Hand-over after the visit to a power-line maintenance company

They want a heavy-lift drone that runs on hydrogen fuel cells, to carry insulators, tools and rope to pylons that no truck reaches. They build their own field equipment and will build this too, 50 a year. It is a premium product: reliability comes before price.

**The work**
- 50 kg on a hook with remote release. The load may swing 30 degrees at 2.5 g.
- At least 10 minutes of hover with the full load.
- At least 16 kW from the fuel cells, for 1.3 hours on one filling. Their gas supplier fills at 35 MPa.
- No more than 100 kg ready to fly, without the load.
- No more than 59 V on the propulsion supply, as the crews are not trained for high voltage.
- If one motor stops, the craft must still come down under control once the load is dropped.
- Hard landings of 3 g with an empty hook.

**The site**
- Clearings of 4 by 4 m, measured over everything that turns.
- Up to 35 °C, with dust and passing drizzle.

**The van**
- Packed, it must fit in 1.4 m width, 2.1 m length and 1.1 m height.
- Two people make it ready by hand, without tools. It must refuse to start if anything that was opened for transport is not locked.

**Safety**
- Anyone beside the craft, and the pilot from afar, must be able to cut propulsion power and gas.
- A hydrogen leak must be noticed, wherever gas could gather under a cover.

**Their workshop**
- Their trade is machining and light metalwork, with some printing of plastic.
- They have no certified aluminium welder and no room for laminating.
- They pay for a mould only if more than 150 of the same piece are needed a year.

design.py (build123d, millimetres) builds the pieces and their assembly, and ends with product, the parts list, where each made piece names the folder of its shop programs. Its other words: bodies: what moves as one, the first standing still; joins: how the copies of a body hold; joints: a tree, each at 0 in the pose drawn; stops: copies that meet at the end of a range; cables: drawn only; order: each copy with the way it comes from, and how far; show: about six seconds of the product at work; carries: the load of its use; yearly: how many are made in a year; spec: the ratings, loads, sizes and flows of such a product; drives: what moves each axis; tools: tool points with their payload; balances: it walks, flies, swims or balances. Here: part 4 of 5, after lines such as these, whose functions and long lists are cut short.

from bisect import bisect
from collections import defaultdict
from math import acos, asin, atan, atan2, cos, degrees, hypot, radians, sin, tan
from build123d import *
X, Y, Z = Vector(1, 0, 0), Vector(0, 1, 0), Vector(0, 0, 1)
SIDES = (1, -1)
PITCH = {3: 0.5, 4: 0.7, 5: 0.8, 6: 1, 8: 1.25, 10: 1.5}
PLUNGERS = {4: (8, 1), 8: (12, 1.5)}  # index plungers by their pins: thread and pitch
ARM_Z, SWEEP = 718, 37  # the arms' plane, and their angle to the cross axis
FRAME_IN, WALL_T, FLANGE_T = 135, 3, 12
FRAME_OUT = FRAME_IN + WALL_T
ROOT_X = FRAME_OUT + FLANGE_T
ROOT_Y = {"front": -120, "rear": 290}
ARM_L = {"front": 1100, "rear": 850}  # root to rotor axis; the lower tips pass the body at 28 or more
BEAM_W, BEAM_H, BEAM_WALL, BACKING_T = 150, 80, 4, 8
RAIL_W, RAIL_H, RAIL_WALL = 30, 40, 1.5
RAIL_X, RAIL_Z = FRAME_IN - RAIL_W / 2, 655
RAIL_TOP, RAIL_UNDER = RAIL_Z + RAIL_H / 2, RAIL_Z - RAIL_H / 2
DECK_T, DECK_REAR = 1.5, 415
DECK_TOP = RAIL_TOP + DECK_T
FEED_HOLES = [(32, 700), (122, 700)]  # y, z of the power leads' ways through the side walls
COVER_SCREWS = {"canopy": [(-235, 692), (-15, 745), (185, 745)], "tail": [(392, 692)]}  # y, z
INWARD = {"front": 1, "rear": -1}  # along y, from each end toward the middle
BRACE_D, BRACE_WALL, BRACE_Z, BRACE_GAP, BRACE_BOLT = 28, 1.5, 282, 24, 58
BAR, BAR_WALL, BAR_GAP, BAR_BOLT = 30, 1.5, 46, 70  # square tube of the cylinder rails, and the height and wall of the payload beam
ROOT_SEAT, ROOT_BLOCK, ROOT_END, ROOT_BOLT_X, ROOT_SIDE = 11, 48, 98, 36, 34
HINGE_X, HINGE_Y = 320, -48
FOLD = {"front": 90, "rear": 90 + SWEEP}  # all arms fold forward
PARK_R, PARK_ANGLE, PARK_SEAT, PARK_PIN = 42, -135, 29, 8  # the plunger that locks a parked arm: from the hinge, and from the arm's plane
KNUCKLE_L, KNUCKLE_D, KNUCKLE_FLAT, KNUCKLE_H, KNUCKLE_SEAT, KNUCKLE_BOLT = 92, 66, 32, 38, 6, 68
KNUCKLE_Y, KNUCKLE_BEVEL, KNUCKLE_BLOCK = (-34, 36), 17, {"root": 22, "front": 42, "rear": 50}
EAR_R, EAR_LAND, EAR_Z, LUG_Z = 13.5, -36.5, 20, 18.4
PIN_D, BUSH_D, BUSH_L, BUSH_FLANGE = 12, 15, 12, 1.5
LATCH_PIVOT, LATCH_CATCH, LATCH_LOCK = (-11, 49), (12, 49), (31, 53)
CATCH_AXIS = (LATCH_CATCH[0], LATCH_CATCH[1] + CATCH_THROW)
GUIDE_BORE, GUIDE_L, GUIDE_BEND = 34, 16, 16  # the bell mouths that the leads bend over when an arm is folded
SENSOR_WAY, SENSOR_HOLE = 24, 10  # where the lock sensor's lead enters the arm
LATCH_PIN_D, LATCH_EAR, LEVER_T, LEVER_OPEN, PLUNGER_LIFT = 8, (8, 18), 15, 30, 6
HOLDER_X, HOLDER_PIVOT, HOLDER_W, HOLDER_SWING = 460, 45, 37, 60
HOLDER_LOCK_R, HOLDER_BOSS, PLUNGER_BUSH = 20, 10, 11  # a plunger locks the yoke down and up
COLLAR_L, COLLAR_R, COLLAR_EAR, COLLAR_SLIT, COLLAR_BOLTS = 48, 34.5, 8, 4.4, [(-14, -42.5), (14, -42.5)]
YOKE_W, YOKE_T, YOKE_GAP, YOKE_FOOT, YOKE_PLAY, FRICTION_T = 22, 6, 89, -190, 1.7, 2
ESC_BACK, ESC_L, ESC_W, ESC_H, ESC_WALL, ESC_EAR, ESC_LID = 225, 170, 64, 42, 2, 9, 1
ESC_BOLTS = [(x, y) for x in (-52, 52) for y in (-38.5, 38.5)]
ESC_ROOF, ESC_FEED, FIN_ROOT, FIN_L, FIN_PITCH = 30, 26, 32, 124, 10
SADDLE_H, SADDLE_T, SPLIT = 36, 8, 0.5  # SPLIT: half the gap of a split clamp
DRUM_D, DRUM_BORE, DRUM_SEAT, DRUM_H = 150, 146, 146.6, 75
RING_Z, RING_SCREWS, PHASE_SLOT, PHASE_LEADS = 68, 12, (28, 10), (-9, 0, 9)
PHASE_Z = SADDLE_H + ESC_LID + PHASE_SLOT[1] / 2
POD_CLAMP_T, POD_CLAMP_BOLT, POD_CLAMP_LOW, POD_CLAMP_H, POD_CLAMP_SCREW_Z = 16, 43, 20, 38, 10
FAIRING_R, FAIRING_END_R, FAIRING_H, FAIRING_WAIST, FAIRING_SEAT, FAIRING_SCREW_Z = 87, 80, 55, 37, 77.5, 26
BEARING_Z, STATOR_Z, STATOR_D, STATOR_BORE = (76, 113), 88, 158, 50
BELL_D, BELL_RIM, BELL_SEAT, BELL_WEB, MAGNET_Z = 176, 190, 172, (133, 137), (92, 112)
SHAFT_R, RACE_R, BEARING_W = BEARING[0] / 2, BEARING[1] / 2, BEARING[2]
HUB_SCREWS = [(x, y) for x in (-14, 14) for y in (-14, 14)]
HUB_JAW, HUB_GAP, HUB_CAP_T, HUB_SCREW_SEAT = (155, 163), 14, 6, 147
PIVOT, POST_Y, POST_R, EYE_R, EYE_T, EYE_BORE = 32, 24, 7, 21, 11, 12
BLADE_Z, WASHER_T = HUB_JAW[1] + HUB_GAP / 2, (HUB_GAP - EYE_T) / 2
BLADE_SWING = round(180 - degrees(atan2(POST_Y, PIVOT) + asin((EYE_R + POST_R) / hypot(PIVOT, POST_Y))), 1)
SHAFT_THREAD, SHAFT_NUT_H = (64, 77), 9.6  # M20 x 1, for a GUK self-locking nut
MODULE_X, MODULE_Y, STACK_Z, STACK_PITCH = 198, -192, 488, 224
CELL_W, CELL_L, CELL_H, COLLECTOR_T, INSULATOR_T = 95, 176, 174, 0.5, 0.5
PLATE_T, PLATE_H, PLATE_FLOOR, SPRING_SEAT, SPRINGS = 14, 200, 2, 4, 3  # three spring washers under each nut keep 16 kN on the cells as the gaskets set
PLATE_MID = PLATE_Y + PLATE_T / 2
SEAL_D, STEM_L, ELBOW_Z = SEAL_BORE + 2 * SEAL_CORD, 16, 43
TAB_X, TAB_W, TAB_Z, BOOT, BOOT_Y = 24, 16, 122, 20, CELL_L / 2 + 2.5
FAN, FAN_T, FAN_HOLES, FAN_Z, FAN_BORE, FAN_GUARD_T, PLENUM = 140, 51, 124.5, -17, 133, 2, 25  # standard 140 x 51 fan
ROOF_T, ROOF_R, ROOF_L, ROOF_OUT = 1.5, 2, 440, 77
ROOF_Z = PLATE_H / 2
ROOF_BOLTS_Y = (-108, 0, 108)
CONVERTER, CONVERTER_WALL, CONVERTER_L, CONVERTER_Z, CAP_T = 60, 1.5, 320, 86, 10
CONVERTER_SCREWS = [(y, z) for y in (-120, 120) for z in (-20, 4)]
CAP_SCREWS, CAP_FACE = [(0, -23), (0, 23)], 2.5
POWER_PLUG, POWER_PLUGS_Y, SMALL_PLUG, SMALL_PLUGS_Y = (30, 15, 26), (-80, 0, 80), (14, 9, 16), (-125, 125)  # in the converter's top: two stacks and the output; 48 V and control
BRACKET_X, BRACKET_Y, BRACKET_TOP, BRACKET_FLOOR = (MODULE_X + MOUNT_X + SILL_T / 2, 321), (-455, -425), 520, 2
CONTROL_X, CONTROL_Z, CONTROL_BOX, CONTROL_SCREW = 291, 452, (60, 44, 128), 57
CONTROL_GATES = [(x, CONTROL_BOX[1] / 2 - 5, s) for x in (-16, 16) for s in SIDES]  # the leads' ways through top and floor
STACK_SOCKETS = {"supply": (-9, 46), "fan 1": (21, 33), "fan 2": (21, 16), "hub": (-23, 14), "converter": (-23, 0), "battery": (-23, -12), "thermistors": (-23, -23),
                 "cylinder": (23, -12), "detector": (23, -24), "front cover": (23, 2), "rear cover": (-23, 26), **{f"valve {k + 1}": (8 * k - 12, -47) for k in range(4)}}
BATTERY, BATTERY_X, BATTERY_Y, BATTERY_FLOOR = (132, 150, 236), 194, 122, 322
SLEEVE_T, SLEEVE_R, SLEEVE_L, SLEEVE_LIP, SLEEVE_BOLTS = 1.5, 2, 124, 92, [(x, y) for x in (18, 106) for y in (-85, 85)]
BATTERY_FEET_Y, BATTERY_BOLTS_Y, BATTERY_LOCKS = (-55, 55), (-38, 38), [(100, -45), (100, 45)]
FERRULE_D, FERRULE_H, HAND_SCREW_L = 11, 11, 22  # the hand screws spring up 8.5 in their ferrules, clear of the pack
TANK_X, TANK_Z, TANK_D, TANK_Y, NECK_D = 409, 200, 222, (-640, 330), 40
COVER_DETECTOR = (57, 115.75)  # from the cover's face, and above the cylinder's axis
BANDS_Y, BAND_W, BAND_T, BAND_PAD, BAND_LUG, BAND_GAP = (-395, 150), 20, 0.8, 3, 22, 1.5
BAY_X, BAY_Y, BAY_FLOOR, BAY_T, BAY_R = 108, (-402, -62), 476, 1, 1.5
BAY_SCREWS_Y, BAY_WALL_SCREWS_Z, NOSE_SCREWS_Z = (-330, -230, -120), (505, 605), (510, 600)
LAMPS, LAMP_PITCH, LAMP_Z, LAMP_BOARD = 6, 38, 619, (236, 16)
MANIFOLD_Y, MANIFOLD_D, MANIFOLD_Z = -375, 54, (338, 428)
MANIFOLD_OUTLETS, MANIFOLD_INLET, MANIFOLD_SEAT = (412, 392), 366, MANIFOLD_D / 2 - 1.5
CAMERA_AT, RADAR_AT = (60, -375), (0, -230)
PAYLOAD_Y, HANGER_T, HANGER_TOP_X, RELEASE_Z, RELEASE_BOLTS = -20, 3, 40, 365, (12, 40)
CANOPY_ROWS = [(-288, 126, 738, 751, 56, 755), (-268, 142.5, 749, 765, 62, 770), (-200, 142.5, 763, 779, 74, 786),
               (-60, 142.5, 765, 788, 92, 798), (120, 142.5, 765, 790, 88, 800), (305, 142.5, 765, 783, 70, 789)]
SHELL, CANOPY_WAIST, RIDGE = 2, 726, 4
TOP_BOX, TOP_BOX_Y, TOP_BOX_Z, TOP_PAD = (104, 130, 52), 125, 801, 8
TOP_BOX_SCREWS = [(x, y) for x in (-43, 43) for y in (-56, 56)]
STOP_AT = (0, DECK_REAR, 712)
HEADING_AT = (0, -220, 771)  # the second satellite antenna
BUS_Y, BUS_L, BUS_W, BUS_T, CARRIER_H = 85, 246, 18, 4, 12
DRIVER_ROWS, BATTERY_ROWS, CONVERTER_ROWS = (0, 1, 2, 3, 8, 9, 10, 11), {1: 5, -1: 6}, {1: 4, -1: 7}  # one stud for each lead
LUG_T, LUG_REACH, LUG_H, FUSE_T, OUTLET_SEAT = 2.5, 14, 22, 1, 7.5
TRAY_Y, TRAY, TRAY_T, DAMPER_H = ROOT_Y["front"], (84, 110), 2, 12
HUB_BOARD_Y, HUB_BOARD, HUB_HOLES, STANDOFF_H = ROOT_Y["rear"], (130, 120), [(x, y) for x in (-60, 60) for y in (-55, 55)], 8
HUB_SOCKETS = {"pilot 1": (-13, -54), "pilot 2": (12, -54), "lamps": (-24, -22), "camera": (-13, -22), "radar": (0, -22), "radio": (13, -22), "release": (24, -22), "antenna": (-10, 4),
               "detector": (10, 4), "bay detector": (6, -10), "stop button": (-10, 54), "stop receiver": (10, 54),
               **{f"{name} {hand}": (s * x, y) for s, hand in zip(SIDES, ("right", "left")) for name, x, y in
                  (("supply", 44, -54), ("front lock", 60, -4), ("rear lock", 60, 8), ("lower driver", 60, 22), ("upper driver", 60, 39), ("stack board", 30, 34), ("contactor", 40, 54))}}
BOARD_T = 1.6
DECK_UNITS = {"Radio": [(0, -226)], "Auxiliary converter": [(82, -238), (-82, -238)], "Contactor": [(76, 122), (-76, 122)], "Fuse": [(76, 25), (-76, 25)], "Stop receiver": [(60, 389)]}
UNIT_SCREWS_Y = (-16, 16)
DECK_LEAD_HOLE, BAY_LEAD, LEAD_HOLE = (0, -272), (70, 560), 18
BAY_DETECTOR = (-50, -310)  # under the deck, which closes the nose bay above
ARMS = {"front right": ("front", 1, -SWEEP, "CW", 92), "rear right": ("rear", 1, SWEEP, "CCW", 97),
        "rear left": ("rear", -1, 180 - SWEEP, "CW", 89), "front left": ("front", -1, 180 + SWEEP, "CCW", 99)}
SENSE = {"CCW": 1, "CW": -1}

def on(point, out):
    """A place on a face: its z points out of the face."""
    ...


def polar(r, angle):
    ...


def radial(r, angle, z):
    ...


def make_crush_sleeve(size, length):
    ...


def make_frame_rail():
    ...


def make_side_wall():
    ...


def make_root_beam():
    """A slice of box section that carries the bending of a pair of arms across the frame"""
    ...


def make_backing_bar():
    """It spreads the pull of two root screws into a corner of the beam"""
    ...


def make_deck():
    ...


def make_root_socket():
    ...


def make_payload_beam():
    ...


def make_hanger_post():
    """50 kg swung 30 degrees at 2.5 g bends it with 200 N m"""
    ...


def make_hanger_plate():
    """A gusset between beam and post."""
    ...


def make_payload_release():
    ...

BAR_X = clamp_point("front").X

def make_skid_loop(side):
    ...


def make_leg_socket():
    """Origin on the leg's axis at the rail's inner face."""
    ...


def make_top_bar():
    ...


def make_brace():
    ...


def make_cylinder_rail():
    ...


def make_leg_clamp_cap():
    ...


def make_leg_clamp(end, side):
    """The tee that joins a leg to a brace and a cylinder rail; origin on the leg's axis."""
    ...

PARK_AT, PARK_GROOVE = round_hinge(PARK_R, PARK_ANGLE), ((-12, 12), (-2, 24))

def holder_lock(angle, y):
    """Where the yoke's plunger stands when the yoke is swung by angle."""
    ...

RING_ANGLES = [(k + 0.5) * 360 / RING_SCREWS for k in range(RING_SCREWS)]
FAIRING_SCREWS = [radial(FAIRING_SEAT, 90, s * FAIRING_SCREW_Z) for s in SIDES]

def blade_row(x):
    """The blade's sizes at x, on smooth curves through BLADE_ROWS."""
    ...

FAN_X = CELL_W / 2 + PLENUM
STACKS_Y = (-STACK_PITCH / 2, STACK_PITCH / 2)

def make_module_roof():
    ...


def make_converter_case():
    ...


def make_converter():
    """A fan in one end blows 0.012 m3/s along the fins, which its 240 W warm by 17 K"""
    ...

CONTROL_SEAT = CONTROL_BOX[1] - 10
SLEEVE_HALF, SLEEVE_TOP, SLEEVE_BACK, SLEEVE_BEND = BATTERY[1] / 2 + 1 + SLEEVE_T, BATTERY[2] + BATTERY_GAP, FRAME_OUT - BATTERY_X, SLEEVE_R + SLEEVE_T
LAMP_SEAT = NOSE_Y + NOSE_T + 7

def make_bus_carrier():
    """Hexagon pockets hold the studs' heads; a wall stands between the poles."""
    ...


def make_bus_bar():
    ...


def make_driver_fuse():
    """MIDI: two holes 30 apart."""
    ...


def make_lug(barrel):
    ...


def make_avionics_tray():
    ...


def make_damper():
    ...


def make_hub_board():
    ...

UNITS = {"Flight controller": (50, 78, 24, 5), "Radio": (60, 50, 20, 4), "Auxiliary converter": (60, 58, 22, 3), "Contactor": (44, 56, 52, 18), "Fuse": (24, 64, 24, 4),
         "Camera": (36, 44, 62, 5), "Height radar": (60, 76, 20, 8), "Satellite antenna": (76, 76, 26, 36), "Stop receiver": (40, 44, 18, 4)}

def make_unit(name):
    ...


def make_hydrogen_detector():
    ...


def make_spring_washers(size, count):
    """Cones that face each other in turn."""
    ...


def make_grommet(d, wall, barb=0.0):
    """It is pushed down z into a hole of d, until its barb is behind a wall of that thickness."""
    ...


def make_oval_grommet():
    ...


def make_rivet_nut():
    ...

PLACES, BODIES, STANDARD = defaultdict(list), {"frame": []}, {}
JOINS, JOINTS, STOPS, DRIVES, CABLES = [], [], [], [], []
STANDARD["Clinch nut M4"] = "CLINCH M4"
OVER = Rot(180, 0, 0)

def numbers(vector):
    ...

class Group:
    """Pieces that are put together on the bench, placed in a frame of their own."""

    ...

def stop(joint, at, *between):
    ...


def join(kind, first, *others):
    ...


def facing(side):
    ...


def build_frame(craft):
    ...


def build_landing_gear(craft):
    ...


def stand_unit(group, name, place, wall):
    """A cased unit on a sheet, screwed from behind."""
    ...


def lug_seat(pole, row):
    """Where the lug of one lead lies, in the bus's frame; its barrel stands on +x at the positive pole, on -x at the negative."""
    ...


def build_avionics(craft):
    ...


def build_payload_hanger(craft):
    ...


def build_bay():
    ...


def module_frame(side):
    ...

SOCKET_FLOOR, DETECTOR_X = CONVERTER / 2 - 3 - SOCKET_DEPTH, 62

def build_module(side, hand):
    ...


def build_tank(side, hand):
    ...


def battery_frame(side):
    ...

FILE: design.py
def build_power(craft):
    for side, hand in zip(SIDES, ("right", "left")):
        craft.take(build_module(side, hand), side * X, 250)
        craft.bolts(5, 45, ROOF_T + WALL_T + RAIL_W, *[on((side * (FRAME_OUT + ROOF_T), MODULE_Y + y, RAIL_Z), side * X) for y in ROOF_BOLTS_Y])
        craft.screws("ISO4762", 8, 45, on((side * BAR_X, sum(BRACKET_Y) / 2, BRACE_Z - BAR / 2), -Z))
        holder = Group(f"{hand} battery holder", battery_frame(side))
        hanger = holder.put("Battery hanger")
        join("press", hanger, *holder.put("Screw ferrule", *[Pos(x, y, SLEEVE_TOP + SLEEVE_T) for x, y in BATTERY_LOCKS], travel=20))
        join("glue", hanger, *holder.put("Battery pad", *[Pos(x, y, SLEEVE_TOP) * OVER for x, y in BATTERY_LOCKS]))
        for place, y in zip((Location(), Pos(SLEEVE_L, 0, 0) * facing(-1)), BATTERY_FEET_Y):
            sleeve = holder.put("Battery holder", place, way=-Z)
            join("press", sleeve, holder.standard("Standoff M5x25", "STANDOFF M5x25", Pos(BAR_X - BATTERY_X, y, 0) * OVER, way=Z, travel=30))
        holder.bolts(4, 12, 2 * SLEEVE_T, *[Pos(x, y, SLEEVE_TOP + SLEEVE_T) for x, y in SLEEVE_BOLTS])
        craft.take(holder, side * X, 250)
        craft.bolts(5, 45, SLEEVE_T + WALL_T + RAIL_W, *[on((side * (FRAME_OUT + SLEEVE_T), BATTERY_Y + y, RAIL_Z), side * X) for y in BATTERY_BOLTS_Y])
        craft.screws("ISO4762", 5, 45, *[on((side * BAR_X, BATTERY_Y + y, BRACE_Z - BAR / 2), -Z) for y in BATTERY_FEET_Y])
        craft.take(build_tank(side, hand), side * X, 100)
        craft.screws("ISO4762", 8, 45, *[on((side * (BAR_X - BAR / 2), y, BRACE_Z), -side * X) for y in BANDS_Y])


def build_motor(name, frame, arm, spin):
    """Base, stator and bearings stay on the arm; shaft, bell and hub turn, set at the angle spin."""
    motor, bell = Group(name + " motor", frame, arm), Group(name + " bell", frame * Rot(0, 0, spin), name)
    turning = Rot(0, 0, spin)
    base = motor.put("Motor base")

    def bearing(z, way):
        rings = [motor.place("Bearing outer ring", Pos(0, 0, z)), motor.place("Bearing inner ring", Pos(0, 0, z), name)]
        motor.step(rings, way, 30)
        join("press", base, rings[0])

    bearing(BEARING_Z[0], -Z)
    motor.put("Bearing spacer", Pos(0, 0, BEARING_Z[0] + BEARING_W), body=name)
    bearing(BEARING_Z[1], Z)
    stator = motor.put("Stator")
    motor.put("Motor shaft", turning, travel=70, body=name)
    motor.put("Shaft nut", Pos(0, 0, BEARING_Z[0] - SHAFT_NUT_H), way=-Z, travel=20, body=name)
    housing, magnets = bell.put("Motor bell"), bell.put("Magnet ring", way=-Z)
    motor.take(bell, Z, 70)
    hub = motor.put("Hub", turning, body=name)
    motor.screws("ISO4762", 6, 20, *[turning * Pos(x, y, HUB_SCREW_SEAT) for x, y in HUB_SCREWS], body=name)
    join("glue", base, stator)
    join("glue", housing, magnets)
    # Direct drive, 0.24 N m an ampere. Hover takes 11 N m at 1320 rpm empty and 16 at 1590 loaded; the driver's 150 A gives 35
    DRIVES.append({"joint": name, "by": [stator, magnets], "rated": 22, "peak": 35, "speed": 11400, "brake": False})
    return motor, hub


def folded_angles(end, hand):
    """How far each lower blade is turned from straight when its outer edge lies at the yoke's leg."""
    reach = ARM_L[end] - HOLDER_X
    lead, trail = blade_row(reach - YOKE_W / 2)[:2]
    edges = (-trail, lead) if hand == "CCW" else (lead, -trail)
    return [s * round(90 - degrees(atan((YOKE_GAP - 5 - PIVOT - edge) / reach)), 1) for s, edge in zip(SIDES, edges)]


def build_rotor(pod, name, way, spin, hand, folds, hub, after):
    """Blades, bushes and cap on the hub; way is 1 on the upper motor and -1 on the lower."""
    turning = Rot(0, 0, spin) * (Location() if way > 0 else OVER)
    pivots = [turning * Pos(s * PIVOT, 0, HUB_JAW[1]) for s in SIDES]
    blades = [f"{name} blade {k}" for k in (1, 2)]
    pod.put("Blade bush", *pivots, travel=25, body=name)
    washers = pod.put("Blade washer", *pivots, travel=25, body=name)
    for k in (1, 0) if hand == "CW" else (0, 1):
        at = (*polar(PIVOT, spin + 180 * k), way * BLADE_Z)
        blade = pod.put(f"Blade {hand}", Pos(at) * Rot(0, 0, spin + 180 * k + folds[k]), way=way * Z, travel=40, body=blades[k])
        ends = [round(s * BLADE_SWING - folds[k], 1) for s in (-1, 1)]
        pod.joint(blades[k], "hinge", name, at, Z, range=ends, holds_by=[washers[k], blade], **({"after": {**after, blades[1 - k]: -folds[1 - k]}} if after else {}))
        for at_end in ends:
            stop(blades[k], at_end, blade, hub)
    pod.put("Blade washer", *[p * Pos(0, 0, HUB_GAP - WASHER_T) for p in pivots], travel=25, body=name)
    cap = turning * Pos(0, 0, HUB_JAW[1] + HUB_GAP)
    pod.put("Hub cap", cap, body=name)
    pod.screws("ISO7380", 5, 16, *[cap * Pos(0, s * POST_Y, HUB_CAP_T) for s in SIDES], body=name)
    for pivot, s in zip(pivots, SIDES):
        pod.nuts(8, pivot * Pos(0, 0, HUB_JAW[0] - HUB_JAW[1]) * OVER, way=Plane(turning).x_dir * s, travel=80, body=name)
    pod.screws("ISO7380", 8, 40, *[cap * Pos(s * PIVOT, 0, HUB_CAP_T) for s in SIDES], body=name)
    SPREAD.update({blade: -fold for blade, fold in zip(blades, folds) if fold})
    SPIN[name] = SENSE[hand]
    pod.joint(name, "hinge", pod.body, (0, 0, 0), Z, **({"after": {**after, **{blade: -fold for blade, fold in zip(blades, folds)}}} if after else {}))


def arm_frame(name):
    end, side, heading = ARMS[name][:3]
    return Pos(side * ROOT_X, ROOT_Y[end], ARM_Z) * Rot(0, 0, heading)


def build_pod(name, arm, tube):
    end, _, _, hand, spin = ARMS[name]
    pod = Group(arm.name, arm.frame * Pos(ARM_L[end], 0, 0), arm.body)
    pod.steps, r = arm.steps, DRUM_D / 2
    sleeve = pod.put("Pod sleeve", Plane((0, 0, 0), Z, X).location, travel=120)
    drum = pod.put("Pod drum", way=X, travel=120)
    join("glue", sleeve, tube, drum)
    pod.fit("Phase grommet", "glue", drum, *[Plane((-r - 1, 0, s * PHASE_Z), Y, -X).location for s in SIDES])
    join("clamp", sleeve, *pod.put("Pod clamp", Location(), OVER, travel=80))
    pod.screws("ISO4762", 5, 10, *[half * Pos(0, 0, POD_CLAMP_H) for half in (Location(), OVER)])
    pod.screws("ISO4762", 6, 35, *[half * Pos(0, POD_CLAMP_BOLT, POD_CLAMP_LOW) for half in (Location(), OVER)])
    pod.screws("ISO7380", 5, 16, *[radial(r, angle, s * POD_CLAMP_SCREW_Z) for angle in (90, 270) for s in SIDES])
    pod.fit("Rivet nut", "crimp", drum, *[radial(r - 0.1, angle, s * FAIRING_SCREW_Z) for angle in (90, 270) for s in SIDES])
    upper, lower = f"{name} upper rotor", f"{name} lower rotor"
    hubs = {}
    for rotor, half, angle in ((upper, Location(), spin), (lower, OVER, -90)):
        motor, hubs[rotor] = build_motor(rotor, pod.frame * half, arm.body, angle)
        pod.take(motor, Plane(half).z_dir, 40)
    pod.screws("ISO4762", 5, 8, *[radial(r, angle, s * RING_Z) for angle in RING_ANGLES for s in SIDES])
    for half in (Location(), OVER):
        pod.put("Pod fairing", half, way=Plane(half).y_dir, travel=100)
        pod.screws("ISO7380", 4, 12, *[half * place for place in FAIRING_SCREWS])
    other = "CW" if hand == "CCW" else "CCW"
    build_rotor(pod, upper, 1, spin, hand, (0, 0), hubs[upper], {})
    build_rotor(pod, lower, -1, 90, other, folded_angles(end, other), hubs[lower], {f"{name} holder": HOLDER_SWING})
    STOW.update({upper: 90 - spin, f"{upper} blade 1": 88, f"{upper} blade 2": -88})


def build_holder(name, arm, tube):
    at, holder = Pos(HOLDER_X, 0, 0), f"{name} holder"
    collar = arm.put("Holder collar", at, way=X, travel=700)
    arm.bolts(4, 25, 2 * COLLAR_EAR, *[at * on((x, COLLAR_EAR, z), Y) for x, z in COLLAR_BOLTS])
    arm.put("Friction washer", *[at * on((0, s * HOLDER_W, HOLDER_PIVOT), s * Y) for s in SIDES], travel=10)
    yoke = arm.put("Holder yoke", at, travel=250, body=holder)
    cheek = HOLDER_W + YOKE_PLAY + YOKE_T
    arm.bolts(5, 100, 2 * cheek, at * on((0, cheek, HOLDER_PIVOT), Y))  # its locknut sets the drag of the friction washers
    join("clamp", tube, collar)
    join("glue", yoke, arm.put("Plunger bush", at * on(holder_lock(0, HOLDER_W + YOKE_PLAY), Y), travel=15, body=holder))
    bolt = arm.plunger(f"{holder} plunger", at * on(holder_lock(0, HOLDER_W + YOKE_PLAY + HOLDER_BOSS), Y), holder, "Holder plunger")
    arm.joint(holder, "hinge", arm.body, (HOLDER_X, 0, HOLDER_PIVOT), -Y, range=[0, HOLDER_SWING], holds_by=[bolt, collar], after={f"{holder} plunger": PLUNGER_LIFT})
    stop(holder, 0, yoke, collar)
    stop(holder, HOLDER_SWING, yoke, collar)
    SPREAD_FIRST[holder] = HOLDER_SWING


def build_controllers(name, arm, tube):
    at = Pos(ARM_L[ARMS[name][0]] - ESC_BACK, 0, 0)
    for label, half in (("upper", Location()), ("lower", OVER)):
        up = Plane(half).z_dir
        join("clamp", tube, *arm.put("Controller saddle", *[at * half * Pos(x, 0, 0) for x, _ in ESC_BOLTS[::2]]))
        arm.fit("Feed grommet", "glue", arm.put("Controller lid", at * half * Pos(0, 0, SADDLE_H)), at * half * Pos(0, 0, SADDLE_H + ESC_LID))
        unit = Group(f"{name} {label} controller", arm.frame * at * half * Pos(0, 0, SADDLE_H + ESC_LID), arm.body)
        case = unit.put("Controller case")
        join("glue", case, unit.put("Controller board", way=-Z))  # potted with heat-conducting resin
        join("glue", case, unit.put("Phase grommet", Plane((ESC_L / 2 + 1.5, 0, PHASE_SLOT[1] / 2), Y, X).location, way=-Z, travel=14))
        arm.take(unit, up)
    ear = SADDLE_H + ESC_LID + ESC_EAR
    arm.bolts(4, 100, 2 * ear, *[at * Pos(x, y, ear) for x, y in ESC_BOLTS])


def fold_frame(name):
    """The left arms take the right ones' knuckles turned over, so that all fold forward."""
    return arm_frame(name) * (Location() if ARMS[name][1] > 0 else OVER)


def build_arm(craft, name):
    end, body, split_face = ARMS[name][0], f"{name} arm", Pos(HINGE_X, 0, 0)
    root, inner, arm = Group("", fold_frame(name)), Group(body, fold_frame(name), body), Group(body, arm_frame(name), body)
    upright = Group("", arm.frame)
    root.steps, upright.steps, inner.steps = craft.steps, craft.steps, arm.steps
    stub = root.put("Stub tube", way=X, travel=100)
    collar = root.put("Knuckle collar", split_face * on((-KNUCKLE_L, 0, 0), -X), way=X, travel=100)
    fixed = root.put("Root knuckle", split_face, way=X, travel=100)
    join("glue", fixed, collar, root.put("Lead guide", split_face * on((0, 0, 0), -X), way=X, travel=30))
    upright.bolts(5, 75, 2 * ROOT_SIDE, Pos(ROOT_BOLT_X, 0, ROOT_SIDE))
    upright.bolts(5, 75, 2 * KNUCKLE_FLAT, Pos(HINGE_X - KNUCKLE_BOLT, 0, KNUCKLE_FLAT))
    join("glue", stub, ROOTS[name], fixed)
    knuckle = inner.put(f"Arm knuckle {end}", split_face)
    join("press", knuckle, *inner.put("Hinge bush", *[split_face * on((0, HINGE_Y, s * LUG_Z), s * Z) for s in SIDES], travel=30))
    inner.put("Lock sensor", split_face * on((*LATCH_LOCK, -LATCH_EAR[1]), -Z), travel=20)
    join("glue", knuckle, inner.put("Lead guide", split_face * on((0, 0, 0), X), way=-X, travel=30), inner.put("Knuckle collar", split_face * on((KNUCKLE_L, 0, 0), X), travel=30))
    tube = inner.put(f"Arm tube {end}", way=X, travel=100)
    arm.bolts(5, 75, 2 * KNUCKLE_FLAT, Pos(HINGE_X + KNUCKLE_BOLT, 0, KNUCKLE_FLAT))
    join("glue", tube, knuckle)
    inner.fit("Sensor grommet", "glue", knuckle, split_face * on((SENSOR_WAY, 0, -KNUCKLE_H), -Z))
    build_holder(name, arm, tube)
    build_controllers(name, arm, tube)
    build_pod(name, arm, tube)
    root.take(arm, X, 100)
    root.pin("Hinge pin", PIN_D, split_face * Pos(0, HINGE_Y, KNUCKLE_H), 2 * KNUCKLE_H)
    latch, plunger, park = f"{name} latch", f"{name} plunger", f"{name} park plunger"
    lever = root.put("Latch lever", split_face, way=Vector(-0.1, 1, 0).normalized(), body=latch)
    root.pin("Latch pin", LATCH_PIN_D, split_face * Pos(*LATCH_PIVOT, LATCH_EAR[1]), 2 * LATCH_EAR[1])
    catch = root.put("Catch pin", split_face * Pos(*CATCH_AXIS, LATCH_EAR[1]), body=body)
    root.nuts(6, split_face * on((*CATCH_AXIS, -LATCH_EAR[1]), -Z), body=body)  # tightened once the pin is turned 0.1 past touching: 3 kN on the faces
    root.joint(body, "hinge", "frame", (HINGE_X, HINGE_Y, 0), -Z, range=[0, FOLD[end]], holds_by=[lever, catch], after={plunger: PLUNGER_LIFT, latch: LEVER_OPEN, park: PLUNGER_LIFT})
    bolt = root.plunger(plunger, split_face * Pos(*LATCH_LOCK, LATCH_EAR[1]), body)
    root.plunger(park, split_face * on((*PARK_AT, -PARK_SEAT), -Z), "frame", "Park plunger")
    root.joint(latch, "hinge", "frame", (HINGE_X + LATCH_PIVOT[0], LATCH_PIVOT[1], 0), Z, range=[0, LEVER_OPEN], holds_by=[bolt, lever], after={plunger: PLUNGER_LIFT})
    for joint, at, pair in ((body, 0, (knuckle, fixed)), (body, FOLD[end], (knuckle, fixed)), (latch, 0, (lever, catch)), (latch, LEVER_OPEN, (lever, fixed))):
        stop(joint, at, *pair)


def build_covers(craft):
    canopy, tail, half = Group("canopy"), Group("tail"), CANOPY_ROWS[1][1]
    shell, pad = canopy.put("Canopy"), Pos(0, TOP_BOX_Y, TOP_BOX_Z)
    stand_unit(canopy, "Satellite antenna", pad, TOP_PAD)
    canopy.put("Top box", pad)
    canopy.tapping(16, *[pad * on((x, y, -TOP_PAD), -Z) for x, y in TOP_BOX_SCREWS])
    join("glue", shell, canopy.put("Hydrogen detector", pad * on((0, 45, -TOP_PAD), -Z)))
    join("glue", shell, canopy.put("Heading antenna", Pos(HEADING_AT) * OVER))
    tail.put("Tail cover")
    tail.put("Stop button", on(STOP_AT, Y))
    tail.put("Stop button nut", on(STOP_AT, Y) * Pos(0, 0, -SHELL) * OVER, travel=40)
    for group in (canopy, tail):
        craft.take(group, Z, 140)
        craft.screws("ISO7380", 4, 10, *[on((s * half, y, z), s * X) for s in SIDES for y, z in COVER_SCREWS[group.name]])


SOCKETS, ROOTS, STOW, SPREAD, SPREAD_FIRST, SPIN = {}, {}, {}, {}, {}, {}
CRAFT = Group("craft")
build_frame(CRAFT)
build_avionics(CRAFT)
build_landing_gear(CRAFT)
build_payload_hanger(CRAFT)
build_power(CRAFT)
CRAFT.take(build_bay(), -Z, 180)
CRAFT.screws("ISO7380", 4, 12, *[on((s * RAIL_X, y, RAIL_UNDER - BAY_T), -Z) for s in SIDES for y in BAY_SCREWS_Y])
for arm_name in ARMS:
    build_arm(CRAFT, arm_name)
for hand_side in SIDES:
    CRAFT.put("Battery", battery_frame(hand_side), way=hand_side * X, travel=140)
    CRAFT.put("Hand screw", *[battery_frame(hand_side) * Pos(x, y, SLEEVE_TOP + SLEEVE_T + FERRULE_H) for x, y in BATTERY_LOCKS], travel=35)
build_covers(CRAFT)
for fold_joint in JOINTS:  # the upper blades are stowed before an arm folds
    if fold_joint["name"].endswith(" arm"):
        fold_joint["after"] = {**STOW, **fold_joint["after"]}


# ---------------------------------------------------------------- wiring and hoses
#
# Supply rails
#   Stacks     4 x 48 to 76 V, 85 A each: 7 mm leads and a plug to the converter of their side.
#   Sides      a converter (135 A, through a 200 A fuse) and a battery (through its own) meet ahead of their side's contactor. The stack board reads the battery
#              and sets the converter over CAN: 58.1 V (4.15 a cell) at most, and no more than 20 A (1 C) into the pack. Without CAN the converter stays off.
#   Bus        48 to 58 V; in hover 250 A empty and 440 A loaded, 1000 A for seconds. Each lead has its own stud, and each driver its own 150 A fuse.
#   12 V       two auxiliary converters, one ahead of each contactor, so that each battery's button starts its side. Each holds its own contactor in; for the
#              accessories the hub board joins them through diodes, and every outlet has its own fuse; 3 A in all.
#   5 V        two regulators of 2 A on the hub board, one straight from each auxiliary converter: each feeds one of the flight controller's two inputs.
#              On the hub and stack boards, the small plugs for 5 V, 12 V and 48 V each have a key of their own.
#   48 V       10 A from each converter to its stack board, for fans and solenoids.
# Loads
#   8 motors   each has its own 150 A driver on the arm: three 6 mm phase leads, a 6.5 mm pair from the bus, and a CAN cable that goes out and back, so that
#              the drivers hang on two lines of their own (front: flight controller, rear: hub board). No brakes, no encoders.
#   4 fans, 8 stack solenoids, 2 cylinder solenoids   on the stack board of their side, which also reads each stack's thermistor, the cylinder's pressure (the
#              fuel gauge) and the hydrogen detectors under its roof and in its cylinder's covers; on a leak it stops the converter and shuts the cylinder.
#   4 lock sensors        12 V from the hub board, each in series with the switch in its plunger: only a shut lever with its pin down allows arming.
# Lamps, camera, radar, release, radio   fused 12 V outlets of the hub board; radar, satellite receiver and stack
#              boards share a slow CAN star. The heading comes from two satellite antennas, so no compass lies near the bus.
#   Stop       each side's loop runs through one contact of the stop button and one of the stop receiver, to its contactor and its stack board. Opened, it parts
#              battery and converter from the bus, stops the converter, and shuts the gas. The receiver, on a link of its own, stops turning rotors, from afar or from the stake beside the craft;
#              the button locks the craft out for work on it.

RED, DARK, HOSE = "#c0281e plastic", "black rubber", "#17181b plastic"
POLES = ((1, RED), (-1, DARK))
HANDS = {1: "right", -1: "left"}
OVERHEAD = 756  # leads cross the bus at this height
HUB_Z, PILOT_Z = RAIL_TOP + STANDOFF_H + BOARD_T, DECK_TOP + DAMPER_H + TRAY_T + 12
PILOT_X, PILOT_Y = (size / 2 for size in UNITS["Flight controller"][:2])


def cable(d, finish, *corners, body=lambda point: "frame"):
    """A lead along straights through the corners, bent to a little over three diameters; the tightest hose bend is about 8 mm."""
    corners = [Vector(p) for p in corners]
    ways = [(b - a).normalized() for a, b in zip(corners, corners[1:])]
    through = [(corners[0], ways[0])]
    for k in range(1, len(corners) - 1):
        room = min((corners[k] - corners[j]).length * (0.95 if j in (0, len(corners) - 1) else 0.49) for j in (k - 1, k + 1))
        lead = min(3.6 * d * tan(radians(ways[k - 1].get_angle(ways[k])) / 2), room)
        through += [(corners[k] - ways[k - 1] * lead, ways[k - 1]), (corners[k] + ways[k] * lead, ways[k])] if lead > 0.5 else [(corners[k], ways[k])]
    through.append((corners[-1], ways[-1]))
    CABLES.append({"d": d, "finish": finish, "through": [[body(p), numbers(p), numbers(way)] for p, way in through]})


def terminal(pole, row):
    """Up from a lug on the bus."""
    barrel = (Pos(0, BUS_Y, DECK_TOP) * lug_seat(pole, row) * Pos(LUG_REACH, 0, LUG_H)).position
    return [barrel, (barrel.X, barrel.Y, OVERHEAD)]


def hub(socket, z):
    """Up from a socket of the hub board."""
    x, y = HUB_SOCKETS[socket]
    return [(x, HUB_BOARD_Y + y, HUB_Z), (x, HUB_BOARD_Y + y, z)]


def wire_arm(name, rows):
    end, side = ARMS[name][:2]
    frame, way = arm_frame(name), INWARD[end]
    at, along = lambda *xyz: (frame * Pos(*xyz)).position, Plane(frame).x_dir
    body = lambda p: f"{name} arm" if (p - frame.position).dot(along) > HINGE_X else "frame"
    feed, board = ARM_L[end] - ESC_BACK, SADDLE_H + ESC_LID + ESC_ROOF - 14

    def into_tube(y, z):
        """Through the root socket, twice round the inside of the stub tube (120 mm of slack, of which folding draws out 110), and across the fold."""
        start, first, last = at(0, y, z), ROOT_BOLT_X + 10, HINGE_X - KNUCKLE_BOLT - 10
        coil = [at(first + (last - first) * (j + 1) / 9, *polar(27, degrees(atan2(z, y)) + 45 + 90 * j)) for j in range(8)]
        return [start + along * ((side * (ROOT_X + 8) - start.X) / along.X), at(first - 8, y, z), *coil, at(last + 2, y, z), *[at(HINGE_X + x, 0.6 * y, 0.6 * z) for x in (-30, 18)],
                at(HINGE_X + 55, y, z)]

    def from_hub(socket, run):
        first = run[0]
        return [*hub(f"{socket} {HANDS[side]}", 730), *([(side * 108, 240, 730), (side * 108, first.Y + 50, 730)] if end == "front" else []), (side * 100, first.Y, first.Z), *run]

    def from_pilot(run):
        first = run[0]
        return [(side * PILOT_X, first.Y, PILOT_Z), (side * 60, first.Y, PILOT_Z), (side * 100, first.Y, first.Z), *run]

    for half, row, label in zip(SIDES, rows, ("upper", "lower")):
        for pole, colour in POLES:
            run = into_tube(pole * 10, half * 8)
            x = side * (82 + 5 * pole)
            cable(6.5, colour, *terminal(pole, row), (x, ROOT_Y[end] + way * (BEAM_W / 2 + 22), 728), (x, run[0].Y, run[0].Z), *run,
                  at(feed - 90, pole * 6, half * 8), at(feed + 5, pole * 5, half * 8), at(feed + 5, pole * 5, half * board), body=body)
        run = into_tube(6, half * 17)
        cable(3.5, DARK, *(from_pilot(run) if end == "front" else from_hub(f"{label} driver", run)), at(feed - 60, 6, half * 17), at(feed - 30, 0, half * 13), at(feed - 4, 0, half * 13),
              at(feed - 4, 0, half * board), body=body)
        for y in PHASE_LEADS:
            cable(6, DARK, at(feed + 70, y, half * PHASE_Z), at(ARM_L[end] - 50, y, half * PHASE_Z), at(ARM_L[end] - 50, y, half * 80),
                  at(ARM_L[end] - 61, y, half * (MAGNET_Z[0] + 1)), body=body)
    cable(26, DARK, at(HINGE_X - 58, 0, 0), at(HINGE_X + GUIDE_L, 0, 0), body=body)  # the corrugated boot that holds the leads together across the fold
    lock_x, lock_y, way_in = HINGE_X + LATCH_LOCK[0], LATCH_LOCK[1], HINGE_X + SENSOR_WAY
    folding = lambda *points: [(fold_frame(name) * Pos(*p)).position for p in points]
    cable(3, DARK, *from_hub(f"{end} lock", into_tube(-6, -17 * side)[:-2]), *folding((way_in, 0, -8), (way_in, 0, -56), (lock_x, lock_y, -56), (lock_x, lock_y, -LATCH_EAR[1] - 18)), body=body)
    behind = HINGE_X + KNUCKLE_BLOCK[end] + 6  # the plunger's switch is in series with the sensor
    cable(2, DARK, *folding((lock_x + 6, lock_y, 30), (behind, lock_y, 30), (behind, 36, 22), (behind, 36, -22), (behind, lock_y, -30), (lock_x + 4, lock_y, -30)), body=body)


def wire_module(side):
    frame, hand = module_frame(side), HANDS[side]
    at, out = lambda *xyz: (frame * Pos(*xyz)).position, lambda x, y, z: Vector(side * x, y, z)
    middle, floor = ROOF_OUT + CONVERTER / 2, CONVERTER_Z + SOCKET_FLOOR
    feed_y, battery_y = (y for y, _ in FEED_HOLES)
    feed_z = FEED_HOLES[0][1]
    fuse, contactor, aux = (DECK_UNITS[unit][0] for unit in ("Fuse", "Contactor", "Auxiliary converter"))
    stud = lambda unit, s, z: out(unit[0], unit[1] + s * UNIT_SCREWS_Y[1], DECK_TOP + z)
    for s in SIDES:
        for pole, colour in POLES:
            tab, port = s * STACK_PITCH / 2 + pole * (CELL_L + COLLECTOR_T) / 2, (middle + 7 * pole, s * POWER_PLUGS_Y[2])
            cable(7, colour, at(TAB_X, tab, TAB_Z + 8), at(TAB_X, tab, 165), at(*port, 165), at(*port, floor + POWER_PLUG[2]))
    rise = lambda pole, y: [*[out(MODULE_X + middle + 7 * pole, MODULE_Y, STACK_Z + z) for z in (floor + POWER_PLUG[2], 172)], out(260, y - 20, 660), out(200, y, feed_z)]
    cable(8, RED, *rise(1, feed_y - 12), out(128, feed_y - 12, feed_z), out(100, fuse[1] - 16, DECK_TOP + 30), stud(fuse, -1, 30))
    cable(8, DARK, *rise(-1, feed_y + 12), out(122, feed_y + 12, feed_z), out(95, 57, OVERHEAD), *terminal(-1, CONVERTER_ROWS[side])[::-1])
    cable(8, RED, stud(fuse, 1, 32), stud(fuse, 1, 92), stud(contactor, -1, 92), stud(contactor, -1, 60))
    socket = lambda y: [out(BATTERY_X + 78, BATTERY_Y + y, BATTERY_FLOOR + BATTERY[2] + 14), out(BATTERY_X + 78, BATTERY_Y + y, 650), out(200, battery_y + y, feed_z)]
    cable(9, RED, *socket(-10), out(122, battery_y - 10, feed_z), out(110, contactor[1] - 16, DECK_TOP + 60), stud(contactor, -1, 60))
    cable(9, DARK, *socket(10), out(118, battery_y + 10, feed_z), out(104, 122, OVERHEAD), *terminal(-1, BATTERY_ROWS[side])[::-1])
    cable(9, RED, stud(contactor, 1, 60), stud(contactor, 1, 92), *terminal(1, BATTERY_ROWS[side])[::-1])
    cable(3, DARK, out(contactor[0], contactor[1] + 28, 704), out(contactor[0], 320, 704), *hub(f"contactor {hand}", 710)[::-1])
    for pole, colour in POLES:
        source = [stud(contactor, -1, 60), stud(contactor, -1, 80)] if pole > 0 else terminal(-1, CONVERTER_ROWS[side])
        lane = 62 + 3 * pole
        cable(4, colour, *source, out(lane, -15, 750), out(lane, -35, 730), out(lane, -205, 730), out(aux[0] + 8 * pole, aux[1], 730), out(aux[0] + 8 * pole, aux[1], DECK_TOP + 22))
    cable(5, RED, out(aux[0] - 22, aux[1], DECK_TOP + 22), out(aux[0] - 22, aux[1], 728), out(22, -205, 730), out(22, 228, 730), *hub(f"supply {hand}", 724)[::-1])

    board_y, gate_y = BRACKET_Y[1] + CONTROL_SEAT - BOARD_T, BRACKET_Y[1] + CONTROL_GATES[0][1]
    plug = lambda name: [(side * CONTROL_X + STACK_SOCKETS[name][0], y, CONTROL_Z + STACK_SOCKETS[name][1]) for y in (board_y, gate_y)]

    def leave(name, x, to):
        """From a socket of the stack board through a hole in the top or floor of its box."""
        return [*plug(name), out(CONTROL_X + x, gate_y, CONTROL_Z + (54 if to > CONTROL_Z else -54)), out(CONTROL_X + x, gate_y, to)]

    def hatch(name, x, z):
        """From a socket of the stack board forward through the bracket."""
        return [*plug(name), *[out(CONTROL_X + 4 + x, y, BRACKET_TOP - 42 + z) for y in (gate_y - 9, -468)]]

    for d, name, x, y in ((5, "supply", 14, SMALL_PLUGS_Y[0]), (3, "converter", -14, SMALL_PLUGS_Y[1])):
        cable(d, DARK, *leave(name, x, 634), *[out(MODULE_X + middle, MODULE_Y + y, z) for z in (634, STACK_Z + floor + SMALL_PLUG[2])])
    cable(4, RED, *leave("battery", 19, 547), out(340, -370, 547), out(340, -10, 547), out(300, 20, 590), out(BATTERY_X + 78, 70, 590), out(BATTERY_X + 78, BATTERY_Y - 22, 566))
    sniffer = STACK_Z + ROOF_Z - 5
    cable(3, DARK, *leave("detector", -18, 528), out(MODULE_X + DETECTOR_X, gate_y, 545), out(MODULE_X + DETECTOR_X, -395, sniffer), out(MODULE_X + DETECTOR_X, MODULE_Y - 13, sniffer))
    round_bracket = lambda x: [out(214 + x, -468, 505), out(212 + x, -422, 545)]
    cable(4, DARK, *hatch("hub", 0, -6), *round_bracket(0), out(212, -422, 668), out(170, -280, 668), out(170, feed_y, 668), out(170, feed_y, feed_z + 4), out(106, feed_y, feed_z + 4),
          out(106, 255, feed_z + 8), *hub(f"stack board {hand}", feed_z + 8)[::-1])
    for k, y in enumerate(STACKS_Y):
        fan, probe = at(FAN_X + FAN_T / 2, y, FAN_Z - FAN / 2), at(38, y, -CELL_H / 2)
        inlet, purge = at(-10, y - PLATE_MID, PLATE_H / 2 + 22), [at(0, y + PLATE_MID - dy, -PLATE_H / 2 - dz) for dy, dz in ((45, 50), (35, 22), (10, 22))]
        cable(4, DARK, *leave(f"fan {k + 1}", -19 + 4 * k, 372 - 5 * k), fan - Z * (29 + 5 * k), fan)
        cable(2, DARK, *leave("thermistors", -12, 360 - 3 * k), probe - Z * (41 + 3 * k), probe)
        cable(3, DARK, *leave(f"valve {3 + k}", 14 + 4 * k, 338), out(260, purge[0].Y, 338), *purge)
        cable(3, DARK, *hatch(f"valve {1 + k}", -5 + 10 * k, 3), *round_bracket(-5 + 10 * k), out(172, -422, inlet.Z), out(172, inlet.Y, inlet.Z), inlet)
        tip, nipple = out(MANIFOLD_SEAT + 4, MANIFOLD_Y, MANIFOLD_OUTLETS[k]), at(-16, y - PLATE_MID, PLATE_H / 2 + ELBOW_Z)
        lane = 152 + 8 * k
        cable(6, HOSE, tip, tip + X * side * 40, out(130, -432, tip.Z), out(lane + 38, -432, 440), out(lane + 38, -432, 535), out(lane, -424, 582), out(lane, -410, nipple.Z - 12),
              out(lane, nipple.Y, nipple.Z), nipple)
        vent = at(-16, y + PLATE_MID, -PLATE_H / 2 - ELBOW_Z)
        cable(6, HOSE, vent, vent - X * side * 26, vent - X * side * 26 - Z * 35)
    outlet = Vector(side * TANK_X, TANK_Y[0] - 14, TANK_Z + 37)
    cable(6, HOSE, outlet, outlet + Z * 40, out(370, -590, 335), out(250, -540, 335), out(110, MANIFOLD_Y, MANIFOLD_INLET), out(MANIFOLD_SEAT + 4, MANIFOLD_Y, MANIFOLD_INLET))
    cable(3, DARK, *hatch("cylinder", 6, -3), out(300, -500, 400), out(370, -596, 342), outlet + Vector(-20, 0, 45), outlet + Vector(-20, 0, -21))
    front, rear = (out(TANK_X, y, TANK_Z + COVER_DETECTOR[1]) for y in (TANK_Y[0] + COVER_DETECTOR[0], TANK_Y[1] - COVER_DETECTOR[0]))
    cable(3, DARK, *hatch("front cover", 0, 8), out(330, -495, 410), front + Z * 22, front)
    # Along the top of the cylinder rail, below the battery's way out
    cable(3, DARK, *hatch("rear cover", -6, -4), out(335, -475, 400), out(345, -420, 345), out(297, -340, 302), out(297, 225, 302), rear + Z * 22, rear)


def wire_avionics():
    radio, receiver = DECK_UNITS["Radio"][0], DECK_UNITS["Stop receiver"][0]
    on_radio = lambda x, y: [(radio[0] + x, radio[1] + y, z) for z in (720, DECK_TOP + 20)]
    for k, x in enumerate((-6, 4)):
        cable(5, DARK, *hub(f"pilot {k + 1}", 728), (x, 200, 728), (x, -50, 728), (x, TRAY_Y + PILOT_Y - 10, 735), (x, TRAY_Y + PILOT_Y - 14, PILOT_Z + 12))
    cable(4, DARK, (10, TRAY_Y - PILOT_Y, PILOT_Z), (10, -185, PILOT_Z), (10, -200, 720), *on_radio(10, 0))
    cable(3, DARK, *hub("radio", 722), (-26, 222, 722), (-26, -205, 722), *on_radio(-22, 0))
    cable(4, DARK, *hub("stop button", STOP_AT[2]), (0, DECK_REAR - 50, STOP_AT[2]), (0, DECK_REAR - 34, STOP_AT[2]))
    cable(4, DARK, *hub("stop receiver", 716), (receiver[0], 352, 716), (*receiver, 716), (*receiver, DECK_TOP + 18))
    cable(4, DARK, *hub("antenna", 734), (-8, 200, 734), (0, TOP_BOX_Y, 750), (0, TOP_BOX_Y, TOP_BOX_Z))
    cable(3, DARK, (0, HEADING_AT[1] + 22, HEADING_AT[2] - 6), (0, TOP_BOX_Y - 40, 770), (0, TOP_BOX_Y - 4, 778), (0, TOP_BOX_Y - 4, TOP_BOX_Z))
    cable(3, DARK, *hub("detector", 730), (-26, 200, 730), (-34, TOP_BOX_Y + 45, 750), (-34, TOP_BOX_Y + 45, TOP_BOX_Z - 12), (-13, TOP_BOX_Y + 45, TOP_BOX_Z - 12))
    through_deck = lambda angle: [(x, DECK_LEAD_HOLE[1] + y, z) for x, y in [polar(4.5, angle)] for z in (724, 610)]
    down = lambda k, socket: [*hub(socket, 724), (-10 - 3.5 * k, 222, 724), (-10 - 3.5 * k, -205, 724), *through_deck(72 * k)]
    cable(3, DARK, *down(0, "lamps"), (40, -420, LAMP_Z), (40, LAMP_SEAT + BOARD_T, LAMP_Z))
    for start, z in ((down(1, "camera"), 500), ([*on_radio(-10, -12)[::-1], *through_deck(288)], 512)):
        cable(3, DARK, *start, (CAMERA_AT[0], -320, z), (CAMERA_AT[0], CAMERA_AT[1] + 22, z))
    cable(3.5, DARK, *down(2, "radar"), (*RADAR_AT, 540), (*RADAR_AT, BAY_FLOOR))
    cable(3, DARK, *hub("bay detector", 716), (-1, 200, 716), (-1, -50, 720), (-1, -205, 720), *[(*DECK_LEAD_HOLE, z) for z in (720, 655)],
          (-12, BAY_DETECTOR[1] + 1, 664), (BAY_DETECTOR[0] + 13, BAY_DETECTOR[1], RAIL_TOP - 4))
    cable(3, DARK, *down(3, "release"), *[(BAY_LEAD[0], y, BAY_LEAD[1]) for y in (-110, -40)], (24, -40, 480), (24, PAYLOAD_Y - 14, RELEASE_Z - 5), (34, PAYLOAD_Y - 14, RELEASE_Z - 25),
          (BAR / 2, PAYLOAD_Y - 14, RELEASE_Z - 25))

for arm_name, bus_rows in zip(ARMS, ((0, 1), (11, 10), (9, 8), (2, 3))):
    wire_arm(arm_name, bus_rows)
for hand_side in SIDES:
    wire_module(hand_side)
wire_avionics()


BLACK, SILVER, NYLON = "#1d1e23 anodised", "aluminium", "#1b1c20 plastic"
AL6061, AL7075, AL5052 = "aluminium 6061-T6", "aluminium 7075-T6", "aluminium 5052-H32"
MADE = {
    (AL6061, BLACK): ["Frame rail", "Side wall", "Root beam", "Deck", "Root socket", "Payload beam", "Hanger plate", "Skid loop right", "Skid loop left", "Leg socket", "Top bar", "Brace",
                      "Cylinder rail", "Controller saddle", "Controller lid", "Controller case", "Pod drum", "Pod clamp", "Motor base", "Motor bell", "Cradle", "Neck collar", "Avionics tray",
                      "Gas manifold", "Backing bar", "Lug plate", "Hanger post", "Doubler", "Pod sleeve", "End plate"],
    (AL6061, SILVER): ["Converter case", "Converter cap", "Module sill", "Module bracket right", "Module bracket left", "Bearing spacer",
                       *[name for name in PLACES if name.startswith("Crush sleeve")]],
    (AL7075, BLACK): ["Root knuckle", "Arm knuckle front", "Arm knuckle rear", "Latch lever", "Hub", "Hub cap"],
    (AL5052, BLACK): ["Module roof", "Cylinder cover", "Cylinder guard", "Cylinder strip", "Battery holder", "Battery hanger"],
    ("ASA", NYLON): ["Pod fairing", "Fan shroud"],
    (AL5052, "#e4e7f0 paint"): ["Bay tub", "Bay wall"],
    ("PA12", NYLON): ["Leg clamp front right", "Leg clamp rear right", "Leg clamp front left", "Leg clamp rear left", "Leg clamp cap", "Holder yoke", "Holder collar", "Nose frame", "Tail cover",
                      "Bus carrier", "Lead guide", "Knuckle collar"],
    ("PA12", "#3a3c46 plastic"): ["Top box"],
    ("PA12", "#a9adb8 plastic"): ["Control box"],
    ("PA12", "#eef0fa paint"): ["Canopy"],
    ("stainless steel 303", "stainless steel"): ["Blade bush"],
    ("alloy steel 42CrMo4", "nickel"): ["Hinge pin", "Latch pin", "Catch pin"],  # from tempered bar
    ("titanium grade 2", "titanium"): ["Motor shaft"],
    ("stainless steel 304", "#26272c paint"): ["Cylinder band"],
    ("phosphor bronze", "bronze"): ["Hinge bush"],
    ("copper", "copper"): ["Collector", "Bus bar"],
    ("PET", "#e8e4d2 plastic"): ["Insulator"],
    ("acetal (POM)", NYLON): ["Blade washer"],
    ("acrylic", "clear"): ["Window", "Lamp lens"],
    ("rubber EPDM", "black rubber"): ["Friction washer", "Band pad", "Cover pad", "Battery pad"],
    ("FR4", "#1d5a32 plastic"): ["Stack board", "Lamp board", "Hub board"],
}


def thread(male, d, pitch, place, depth):
    return {"male": male, "d": d, "pitch": pitch, "from": numbers(place.position), "to": numbers((place * Pos(0, 0, -depth)).position)}


def tapped_holes(size, depth, *places):
    return [thread(False, size, PITCH[size], place, depth) for place in places]


def bought(what, grams, finish, material, threads=()):
    return {"bought": what, "grams": grams, "finish": finish, "material": material, **({"threads": list(threads)} if threads else {})}


def cased(what, grams, finish=NYLON):
    return bought(what, grams, finish, AL6061, tapped_holes(4, 10, *[on((0, y, 0), -Z) for y in UNIT_SCREWS_Y]))


CARBON = "#202126 plastic"
PLUNGER_KINDS = {"Plunger": (4, ", with a switch that closes when the pin is out", 18, 8), "Holder plunger": (4, "", 14, 8), "Park plunger": (PARK_PIN, "", 22, 22)}  # pin, and grams
MOTOR = "frameless brushless outrunner motor 158 x 18, 36 slots, 42 magnets, 40 rpm/V, 59 V, 7 kW peak"
HAND_SCREW = "captive hand screw M6 in a press-in ferrule for 1.5 mm sheet, sprung outward, knob 18 with click teeth against vibration"
BOUGHT = {
    "Stub tube": bought("roll-wrapped carbon fibre tube 60 x 56, 303 long", 170, CARBON, "carbon fibre"),
    "Arm tube front": bought("roll-wrapped carbon fibre tube 60 x 56, 798 long", 446, CARBON, "carbon fibre"),
    "Arm tube rear": bought("roll-wrapped carbon fibre tube 60 x 56, 548 long", 306, CARBON, "carbon fibre"),
    **{f"Blade {hand}": bought(f"folding propeller blade 59 x 27 inch, {hand}, carbon-epoxy laminate with a lined root eye, balanced in pairs, rated 2200 rpm", 330, "#34343c plastic", "carbon fibre")
       for hand in SENSE},
    "Stator": bought(MOTOR, 980, "copper", "copper"),
    "Magnet ring": bought(MOTOR, 440, "zinc steel", "mild steel S235"),
    "Bearing outer ring": {"bought": "BEARING 6004"},
    "Bearing inner ring": {"bought": "BEARING 6004"},
    "Shaft nut": bought("self-locking shaft nut GUK M20 x 1", 27, "zinc steel", "steel C45", [thread(False, 20, 1, Pos(0, 0, SHAFT_NUT_H), SHAFT_NUT_H)]),
    "Controller board": bought("brushless motor driver board 14S 150 A with CAN and bullet sockets", 190, "#1d5a32 plastic", "FR4"),
    "Lock sensor": bought("inductive sensor M8x1 12 V, 2 mm on all metals", 12, "blackened steel", "stainless steel 303", [thread(True, 8, 1, Pos(), 9.5)]),
    "Cell pack": bought("open-cathode PEM cell pack, 80 cells, 4 kW, with insulated bores for the tie rods", 2300, "#26272c plastic", "graphite"),
    "Fan": bought("fan 140 x 51, 48 V 220 W, 0.13 m3/s at 700 Pa", 560, NYLON, "PBT-GF30"),
    "Fan guard": bought("wire finger guard for a 140 mm fan", 35, "blackened steel", "mild steel S235"),
    "Spring washers M5": bought("three conical spring washers DIN 6796 M5, in series", 2, "blackened steel", "spring steel"),
    "Spring washer M6": bought("conical spring washer DIN 6796 M6", 1.4, "zinc steel", "spring steel"),
    "Driver fuse": bought("MIDI fuse 150 A 70 V, M6", 7, NYLON, "copper"),
    "Driver lug": bought("tinned angled tube lug 10 mm2, M6", 7, "zinc steel", "copper"),
    "Main lug": bought("tinned angled tube lug 25 mm2, M6", 12, "zinc steel", "copper"),
    "Power plug": bought("keyed two-pole plug 150 A with a latch", 22, NYLON, "PA6"),
    "Small plug": bought("keyed four-pole plug 15 A with a latch", 3, NYLON, "PA6"),
    "Solenoid valve": bought("hydrogen solenoid valve 48 V 2 W, normally closed, M8x1 with face seal, with a swivel push-in elbow", 52, "blackened steel", "stainless steel 316", [thread(True, 8, 1, Pos(), STEM_L)]),
    "Converter": bought("fuel cell DC-DC converter module 8 kW, 42 to 59 V out, voltage and current set over CAN, with its own fan, ideal diodes, enable input and 48 V outlet", 1150, "aluminium", AL6061,
                        tapped_holes(4, 10, *[on((CONVERTER_WALL - CONVERTER / 2, y, z), -X) for y, z in CONVERTER_SCREWS],
                                     *[on((x, s * (CONVERTER_L / 2 - 3), z), s * Y) for x, z in CAP_SCREWS for s in SIDES])),
    "Battery": bought("lithium battery pack 14S 52 V 1050 Wh, 20 C, with power button, fuse, protection board and thermistor", 5500, "#5d606b plastic", "PC-ABS", tapped_holes(6, 12, *[Pos(x, y, BATTERY[2]) for x, y in BATTERY_LOCKS])),
    "Cylinder": bought("carbon-wrapped hydrogen cylinder 29 l, 35 MPa, neck M18x1.5", 7600, "#2a2b31 plastic", "carbon fibre", [thread(False, 18, 1.5, on((0, 0, 0), -Z), 24)]),
    "Cylinder valve": bought("cylinder valve 35 MPa with 0.7 bar regulator, normally closed solenoid 48 V 4 W, pressure sensor, fill port and thermal relief, M18x1.5", 410, "aluminium", AL7075, [thread(True, 18, 1.5, Pos(), 20)]),
    "Gas coupling": bought("self-sealing gas coupling M16 with face seal", 150, "copper", "brass C360", [thread(True, 16, 2, on((0, 0, 0), -Z), 16)]),
    "Hose fitting": bought("push-in fitting M8x1 with face seal, for 6 mm hose", 8, NYLON, "brass C360", [thread(True, 8, 1, Pos(), 8)]),
    "Rivet nut": bought("blind rivet nut M4, flush head, knurled", 1.2, "zinc steel", "cold-heading steel C10C", tapped_holes(4, 6, Pos(0, 0, -4))),
    "Plunger bush": bought("bond-in threaded bush M8x1, 11 x 10", 3.5, "brass", "brass C360", [thread(False, 8, 1, Pos(0, 0, HOLDER_BOSS), HOLDER_BOSS)]),
    "Screw ferrule": bought(HAND_SCREW, 5, "blackened steel", "stainless steel 303"),
    "Hand screw": bought(HAND_SCREW, 22, "blackened steel", "stainless steel 303", [thread(True, 6, 1, Pos(0, 0, -FERRULE_H), HAND_SCREW_L - FERRULE_H)]),
    "Terminal boot": bought("rubber terminal boot for an M5 lug", 4, "black rubber", "rubber EPDM"),
    "Sheet grommet": bought("push-in rubber grommet for an 18 mm hole", 1, "black rubber", "rubber EPDM"),
    "Box grommet": bought("push-in rubber grommet for a 14 mm hole", 0.7, "black rubber", "rubber EPDM"),
    "Sensor grommet": bought("slit rubber grommet for a 10 mm hole", 0.7, "black rubber", "rubber EPDM"),
    "Feed grommet": bought("rubber sleeve grommet for a 26 mm hole, 13 long", 2.5, "black rubber", "rubber EPDM"),
    "Oval grommet": bought("push-in rubber grommet for a 56 x 20 slot", 2, "black rubber", "rubber EPDM"),
    "Phase grommet": bought("slit rubber grommet 28 x 10 for three 6 mm leads", 1, "black rubber", "rubber EPDM"),
    "Payload release": bought("electric cargo release 200 kg, 12 V", 450, BLACK, AL7075),
    "Damper": bought("rubber bobbin mount 10 x 12, M3", 3, "black rubber", "rubber NR", tapped_holes(3, 5, Pos(0, 0, DAMPER_H), on((0, 0, 0), -Z))),
    "Flight controller": cased("flight controller 5 V 3 W with two supply inputs, three inertial units and CAN", 95),
    "Radio": cased("control and video radio 12 V 8 W", 80),
    "Auxiliary converter": cased("DC-DC converter 60 V to 12 V, 120 W, fused", 120, "aluminium"),
    "Contactor": cased("DC contactor 250 A with precharge, coil 12 V", 190),
    "Fuse": cased("fuse 200 A 80 V in its holder", 60),
    "Camera": cased("flight camera 12 V 2 W with video output", 70, "#d8dbe4 plastic"),
    "Height radar": cased("height radar 12 V 2 W with CAN", 90),
    "Satellite antenna": cased("satellite receiver 5 V 1 W with antenna, CAN and an input for a heading antenna", 90),
    "Heading antenna": bought("active satellite patch antenna", 35, NYLON, "ABS"),
    "Stop receiver": cased("remote stop receiver 12 V 1 W with two normally closed relay contacts, paired with two transmitters", 40),
    "Hydrogen detector": bought("hydrogen detector 5 V", 8, NYLON, "ABS"),
    "Stop button": bought("emergency stop switch with two contacts, 22 mm panel", 40, "#c0281e plastic", "PA6", [thread(True, 22, 1, Pos(), 20)]),
    "Stop button nut": bought("ring nut M22x1", 3, NYLON, "PA6", [thread(False, 22, 1, Pos(0, 0, 5), 5)]),
}
for plunger_kind, (plunger_pin, extra, body_grams, pin_grams) in PLUNGER_KINDS.items():
    plunger_name = "index plunger M{}x{}, hardened pin {}, stroke {}, spring loaded, without rest position{}".format(*PLUNGERS[plunger_pin], plunger_pin, PLUNGER_LIFT, extra)
    BOUGHT[f"{plunger_kind} body"] = bought(plunger_name, body_grams, "blackened steel", "stainless steel 303", [thread(True, *PLUNGERS[plunger_pin], Pos(), 9.5)])
    BOUGHT[f"{plunger_kind} pin"] = bought(plunger_name, pin_grams, NYLON, "stainless steel 420")
PIECES = {name: {"folder": name.lower().replace(" ", "_").replace(".", "_"), "material": material, "finish": finish} for (material, finish), names in MADE.items() for name in names}
PIECES.update(BOUGHT)
PIECES.update({name: {"bought": what, "finish": "stainless steel"} for name, what in STANDARD.items()})
PIECES["O-ring"]["finish"] = "black rubber"
PIECES["Cylinder band"]["flexible"] = True


def copies(name, shape):
    return [place * shape for place in PLACES[name]]


if __name__ == "__main__":
    assembly = Compound(children=[
        *copies("Deck", make_deck()),  # Deck
        *copies("Sheet grommet", make_grommet(LEAD_HOLE, DECK_T, 0.7)),  # Sheet grommet
        *copies("Frame rail", make_frame_rail()),  # Frame rail
        *copies("Rivet nut", make_rivet_nut()),  # Rivet nut
        *copies("Crush sleeve M8x28.5", make_crush_sleeve(8, 28.5)),  # Crush sleeve M8x28.5
        *copies("Crush sleeve M5x28.5", make_crush_sleeve(5, 28.5)),  # Crush sleeve M5x28.5
        *copies("Crush sleeve M8x38.5", make_crush_sleeve(8, 38.5)),  # Crush sleeve M8x38.5
        *copies("Side wall", make_side_wall()),  # Side wall
        *copies("Oval grommet", make_oval_grommet()),  # Oval grommet
        *copies("Leg socket", make_leg_socket()),  # Leg socket
        *copies("Root beam", make_root_beam()),  # Root beam
        *copies("Root socket", make_root_socket()),  # Root socket
        *copies("Backing bar", make_backing_bar()),  # Backing bar
        *copies("Bus carrier", make_bus_carrier()),  # Bus carrier
        *copies("Bus bar", make_bus_bar()),  # Bus bar
        *copies("Driver fuse", make_driver_fuse()),  # Driver fuse
        *copies("Driver lug", make_lug(9)),  # Driver lug
        *copies("Main lug", make_lug(11.5)),  # Main lug
        *copies("Spring washer M6", make_spring_washers(6, 1)),  # Spring washer M6
        *copies("Radio", make_unit("Radio")),  # Radio
        *copies("Auxiliary converter", make_unit("Auxiliary converter")),  # Auxiliary converter
        *copies("Contactor", make_unit("Contactor")),  # Contactor
        *copies("Fuse", make_unit("Fuse")),  # Fuse
        *copies("Stop receiver", make_unit("Stop receiver")),  # Stop receiver
        *copies("Avionics tray", make_avionics_tray()),  # Avionics tray
        *copies("Flight controller", make_unit("Flight controller")),  # Flight controller
        *copies("Damper", make_damper()),  # Damper
        *copies("Hub board", make_hub_board()),  # Hub board
        *copies("Cylinder rail", make_cylinder_rail()),  # Cylinder rail
        *copies("Leg clamp front right", make_leg_clamp("front", 1)),  # Leg clamp front right
        *copies("Leg clamp rear right", make_leg_clamp("rear", 1)),  # Leg clamp rear right
        *copies("Leg clamp front left", make_leg_clamp("front", -1)),  # Leg clamp front left
        *copies("Leg clamp rear left", make_leg_clamp("rear", -1)),  # Leg clamp rear left
        *copies("Brace", make_brace()),  # Brace
        *copies("Top bar", make_top_bar()),  # Top bar
        *copies("Skid loop right", make_skid_loop(1)),  # Skid loop right
        *copies("Skid loop left", make_skid_loop(-1)),  # Skid loop left
        *copies("Leg clamp cap", make_leg_clamp_cap()),  # Leg clamp cap
        *copies("Payload beam", make_payload_beam()),  # Payload beam
        *copies("Crush sleeve M8x48.5", make_crush_sleeve(8, 48.5)),  # Crush sleeve M8x48.5
        *copies("Hanger plate", make_hanger_plate()),  # Hanger plate
        *copies("Hanger post", make_hanger_post()),  # Hanger post
        *copies("Payload release", make_payload_release()),  # Payload release
        *copies("Module roof", make_module_roof()),  # Module roof
        *copies("Hydrogen detector", make_hydrogen_detector()),  # Hydrogen detector
        *copies("Converter case", make_converter_case()),  # Converter case
        *copies("Converter", make_converter()),  # Converter
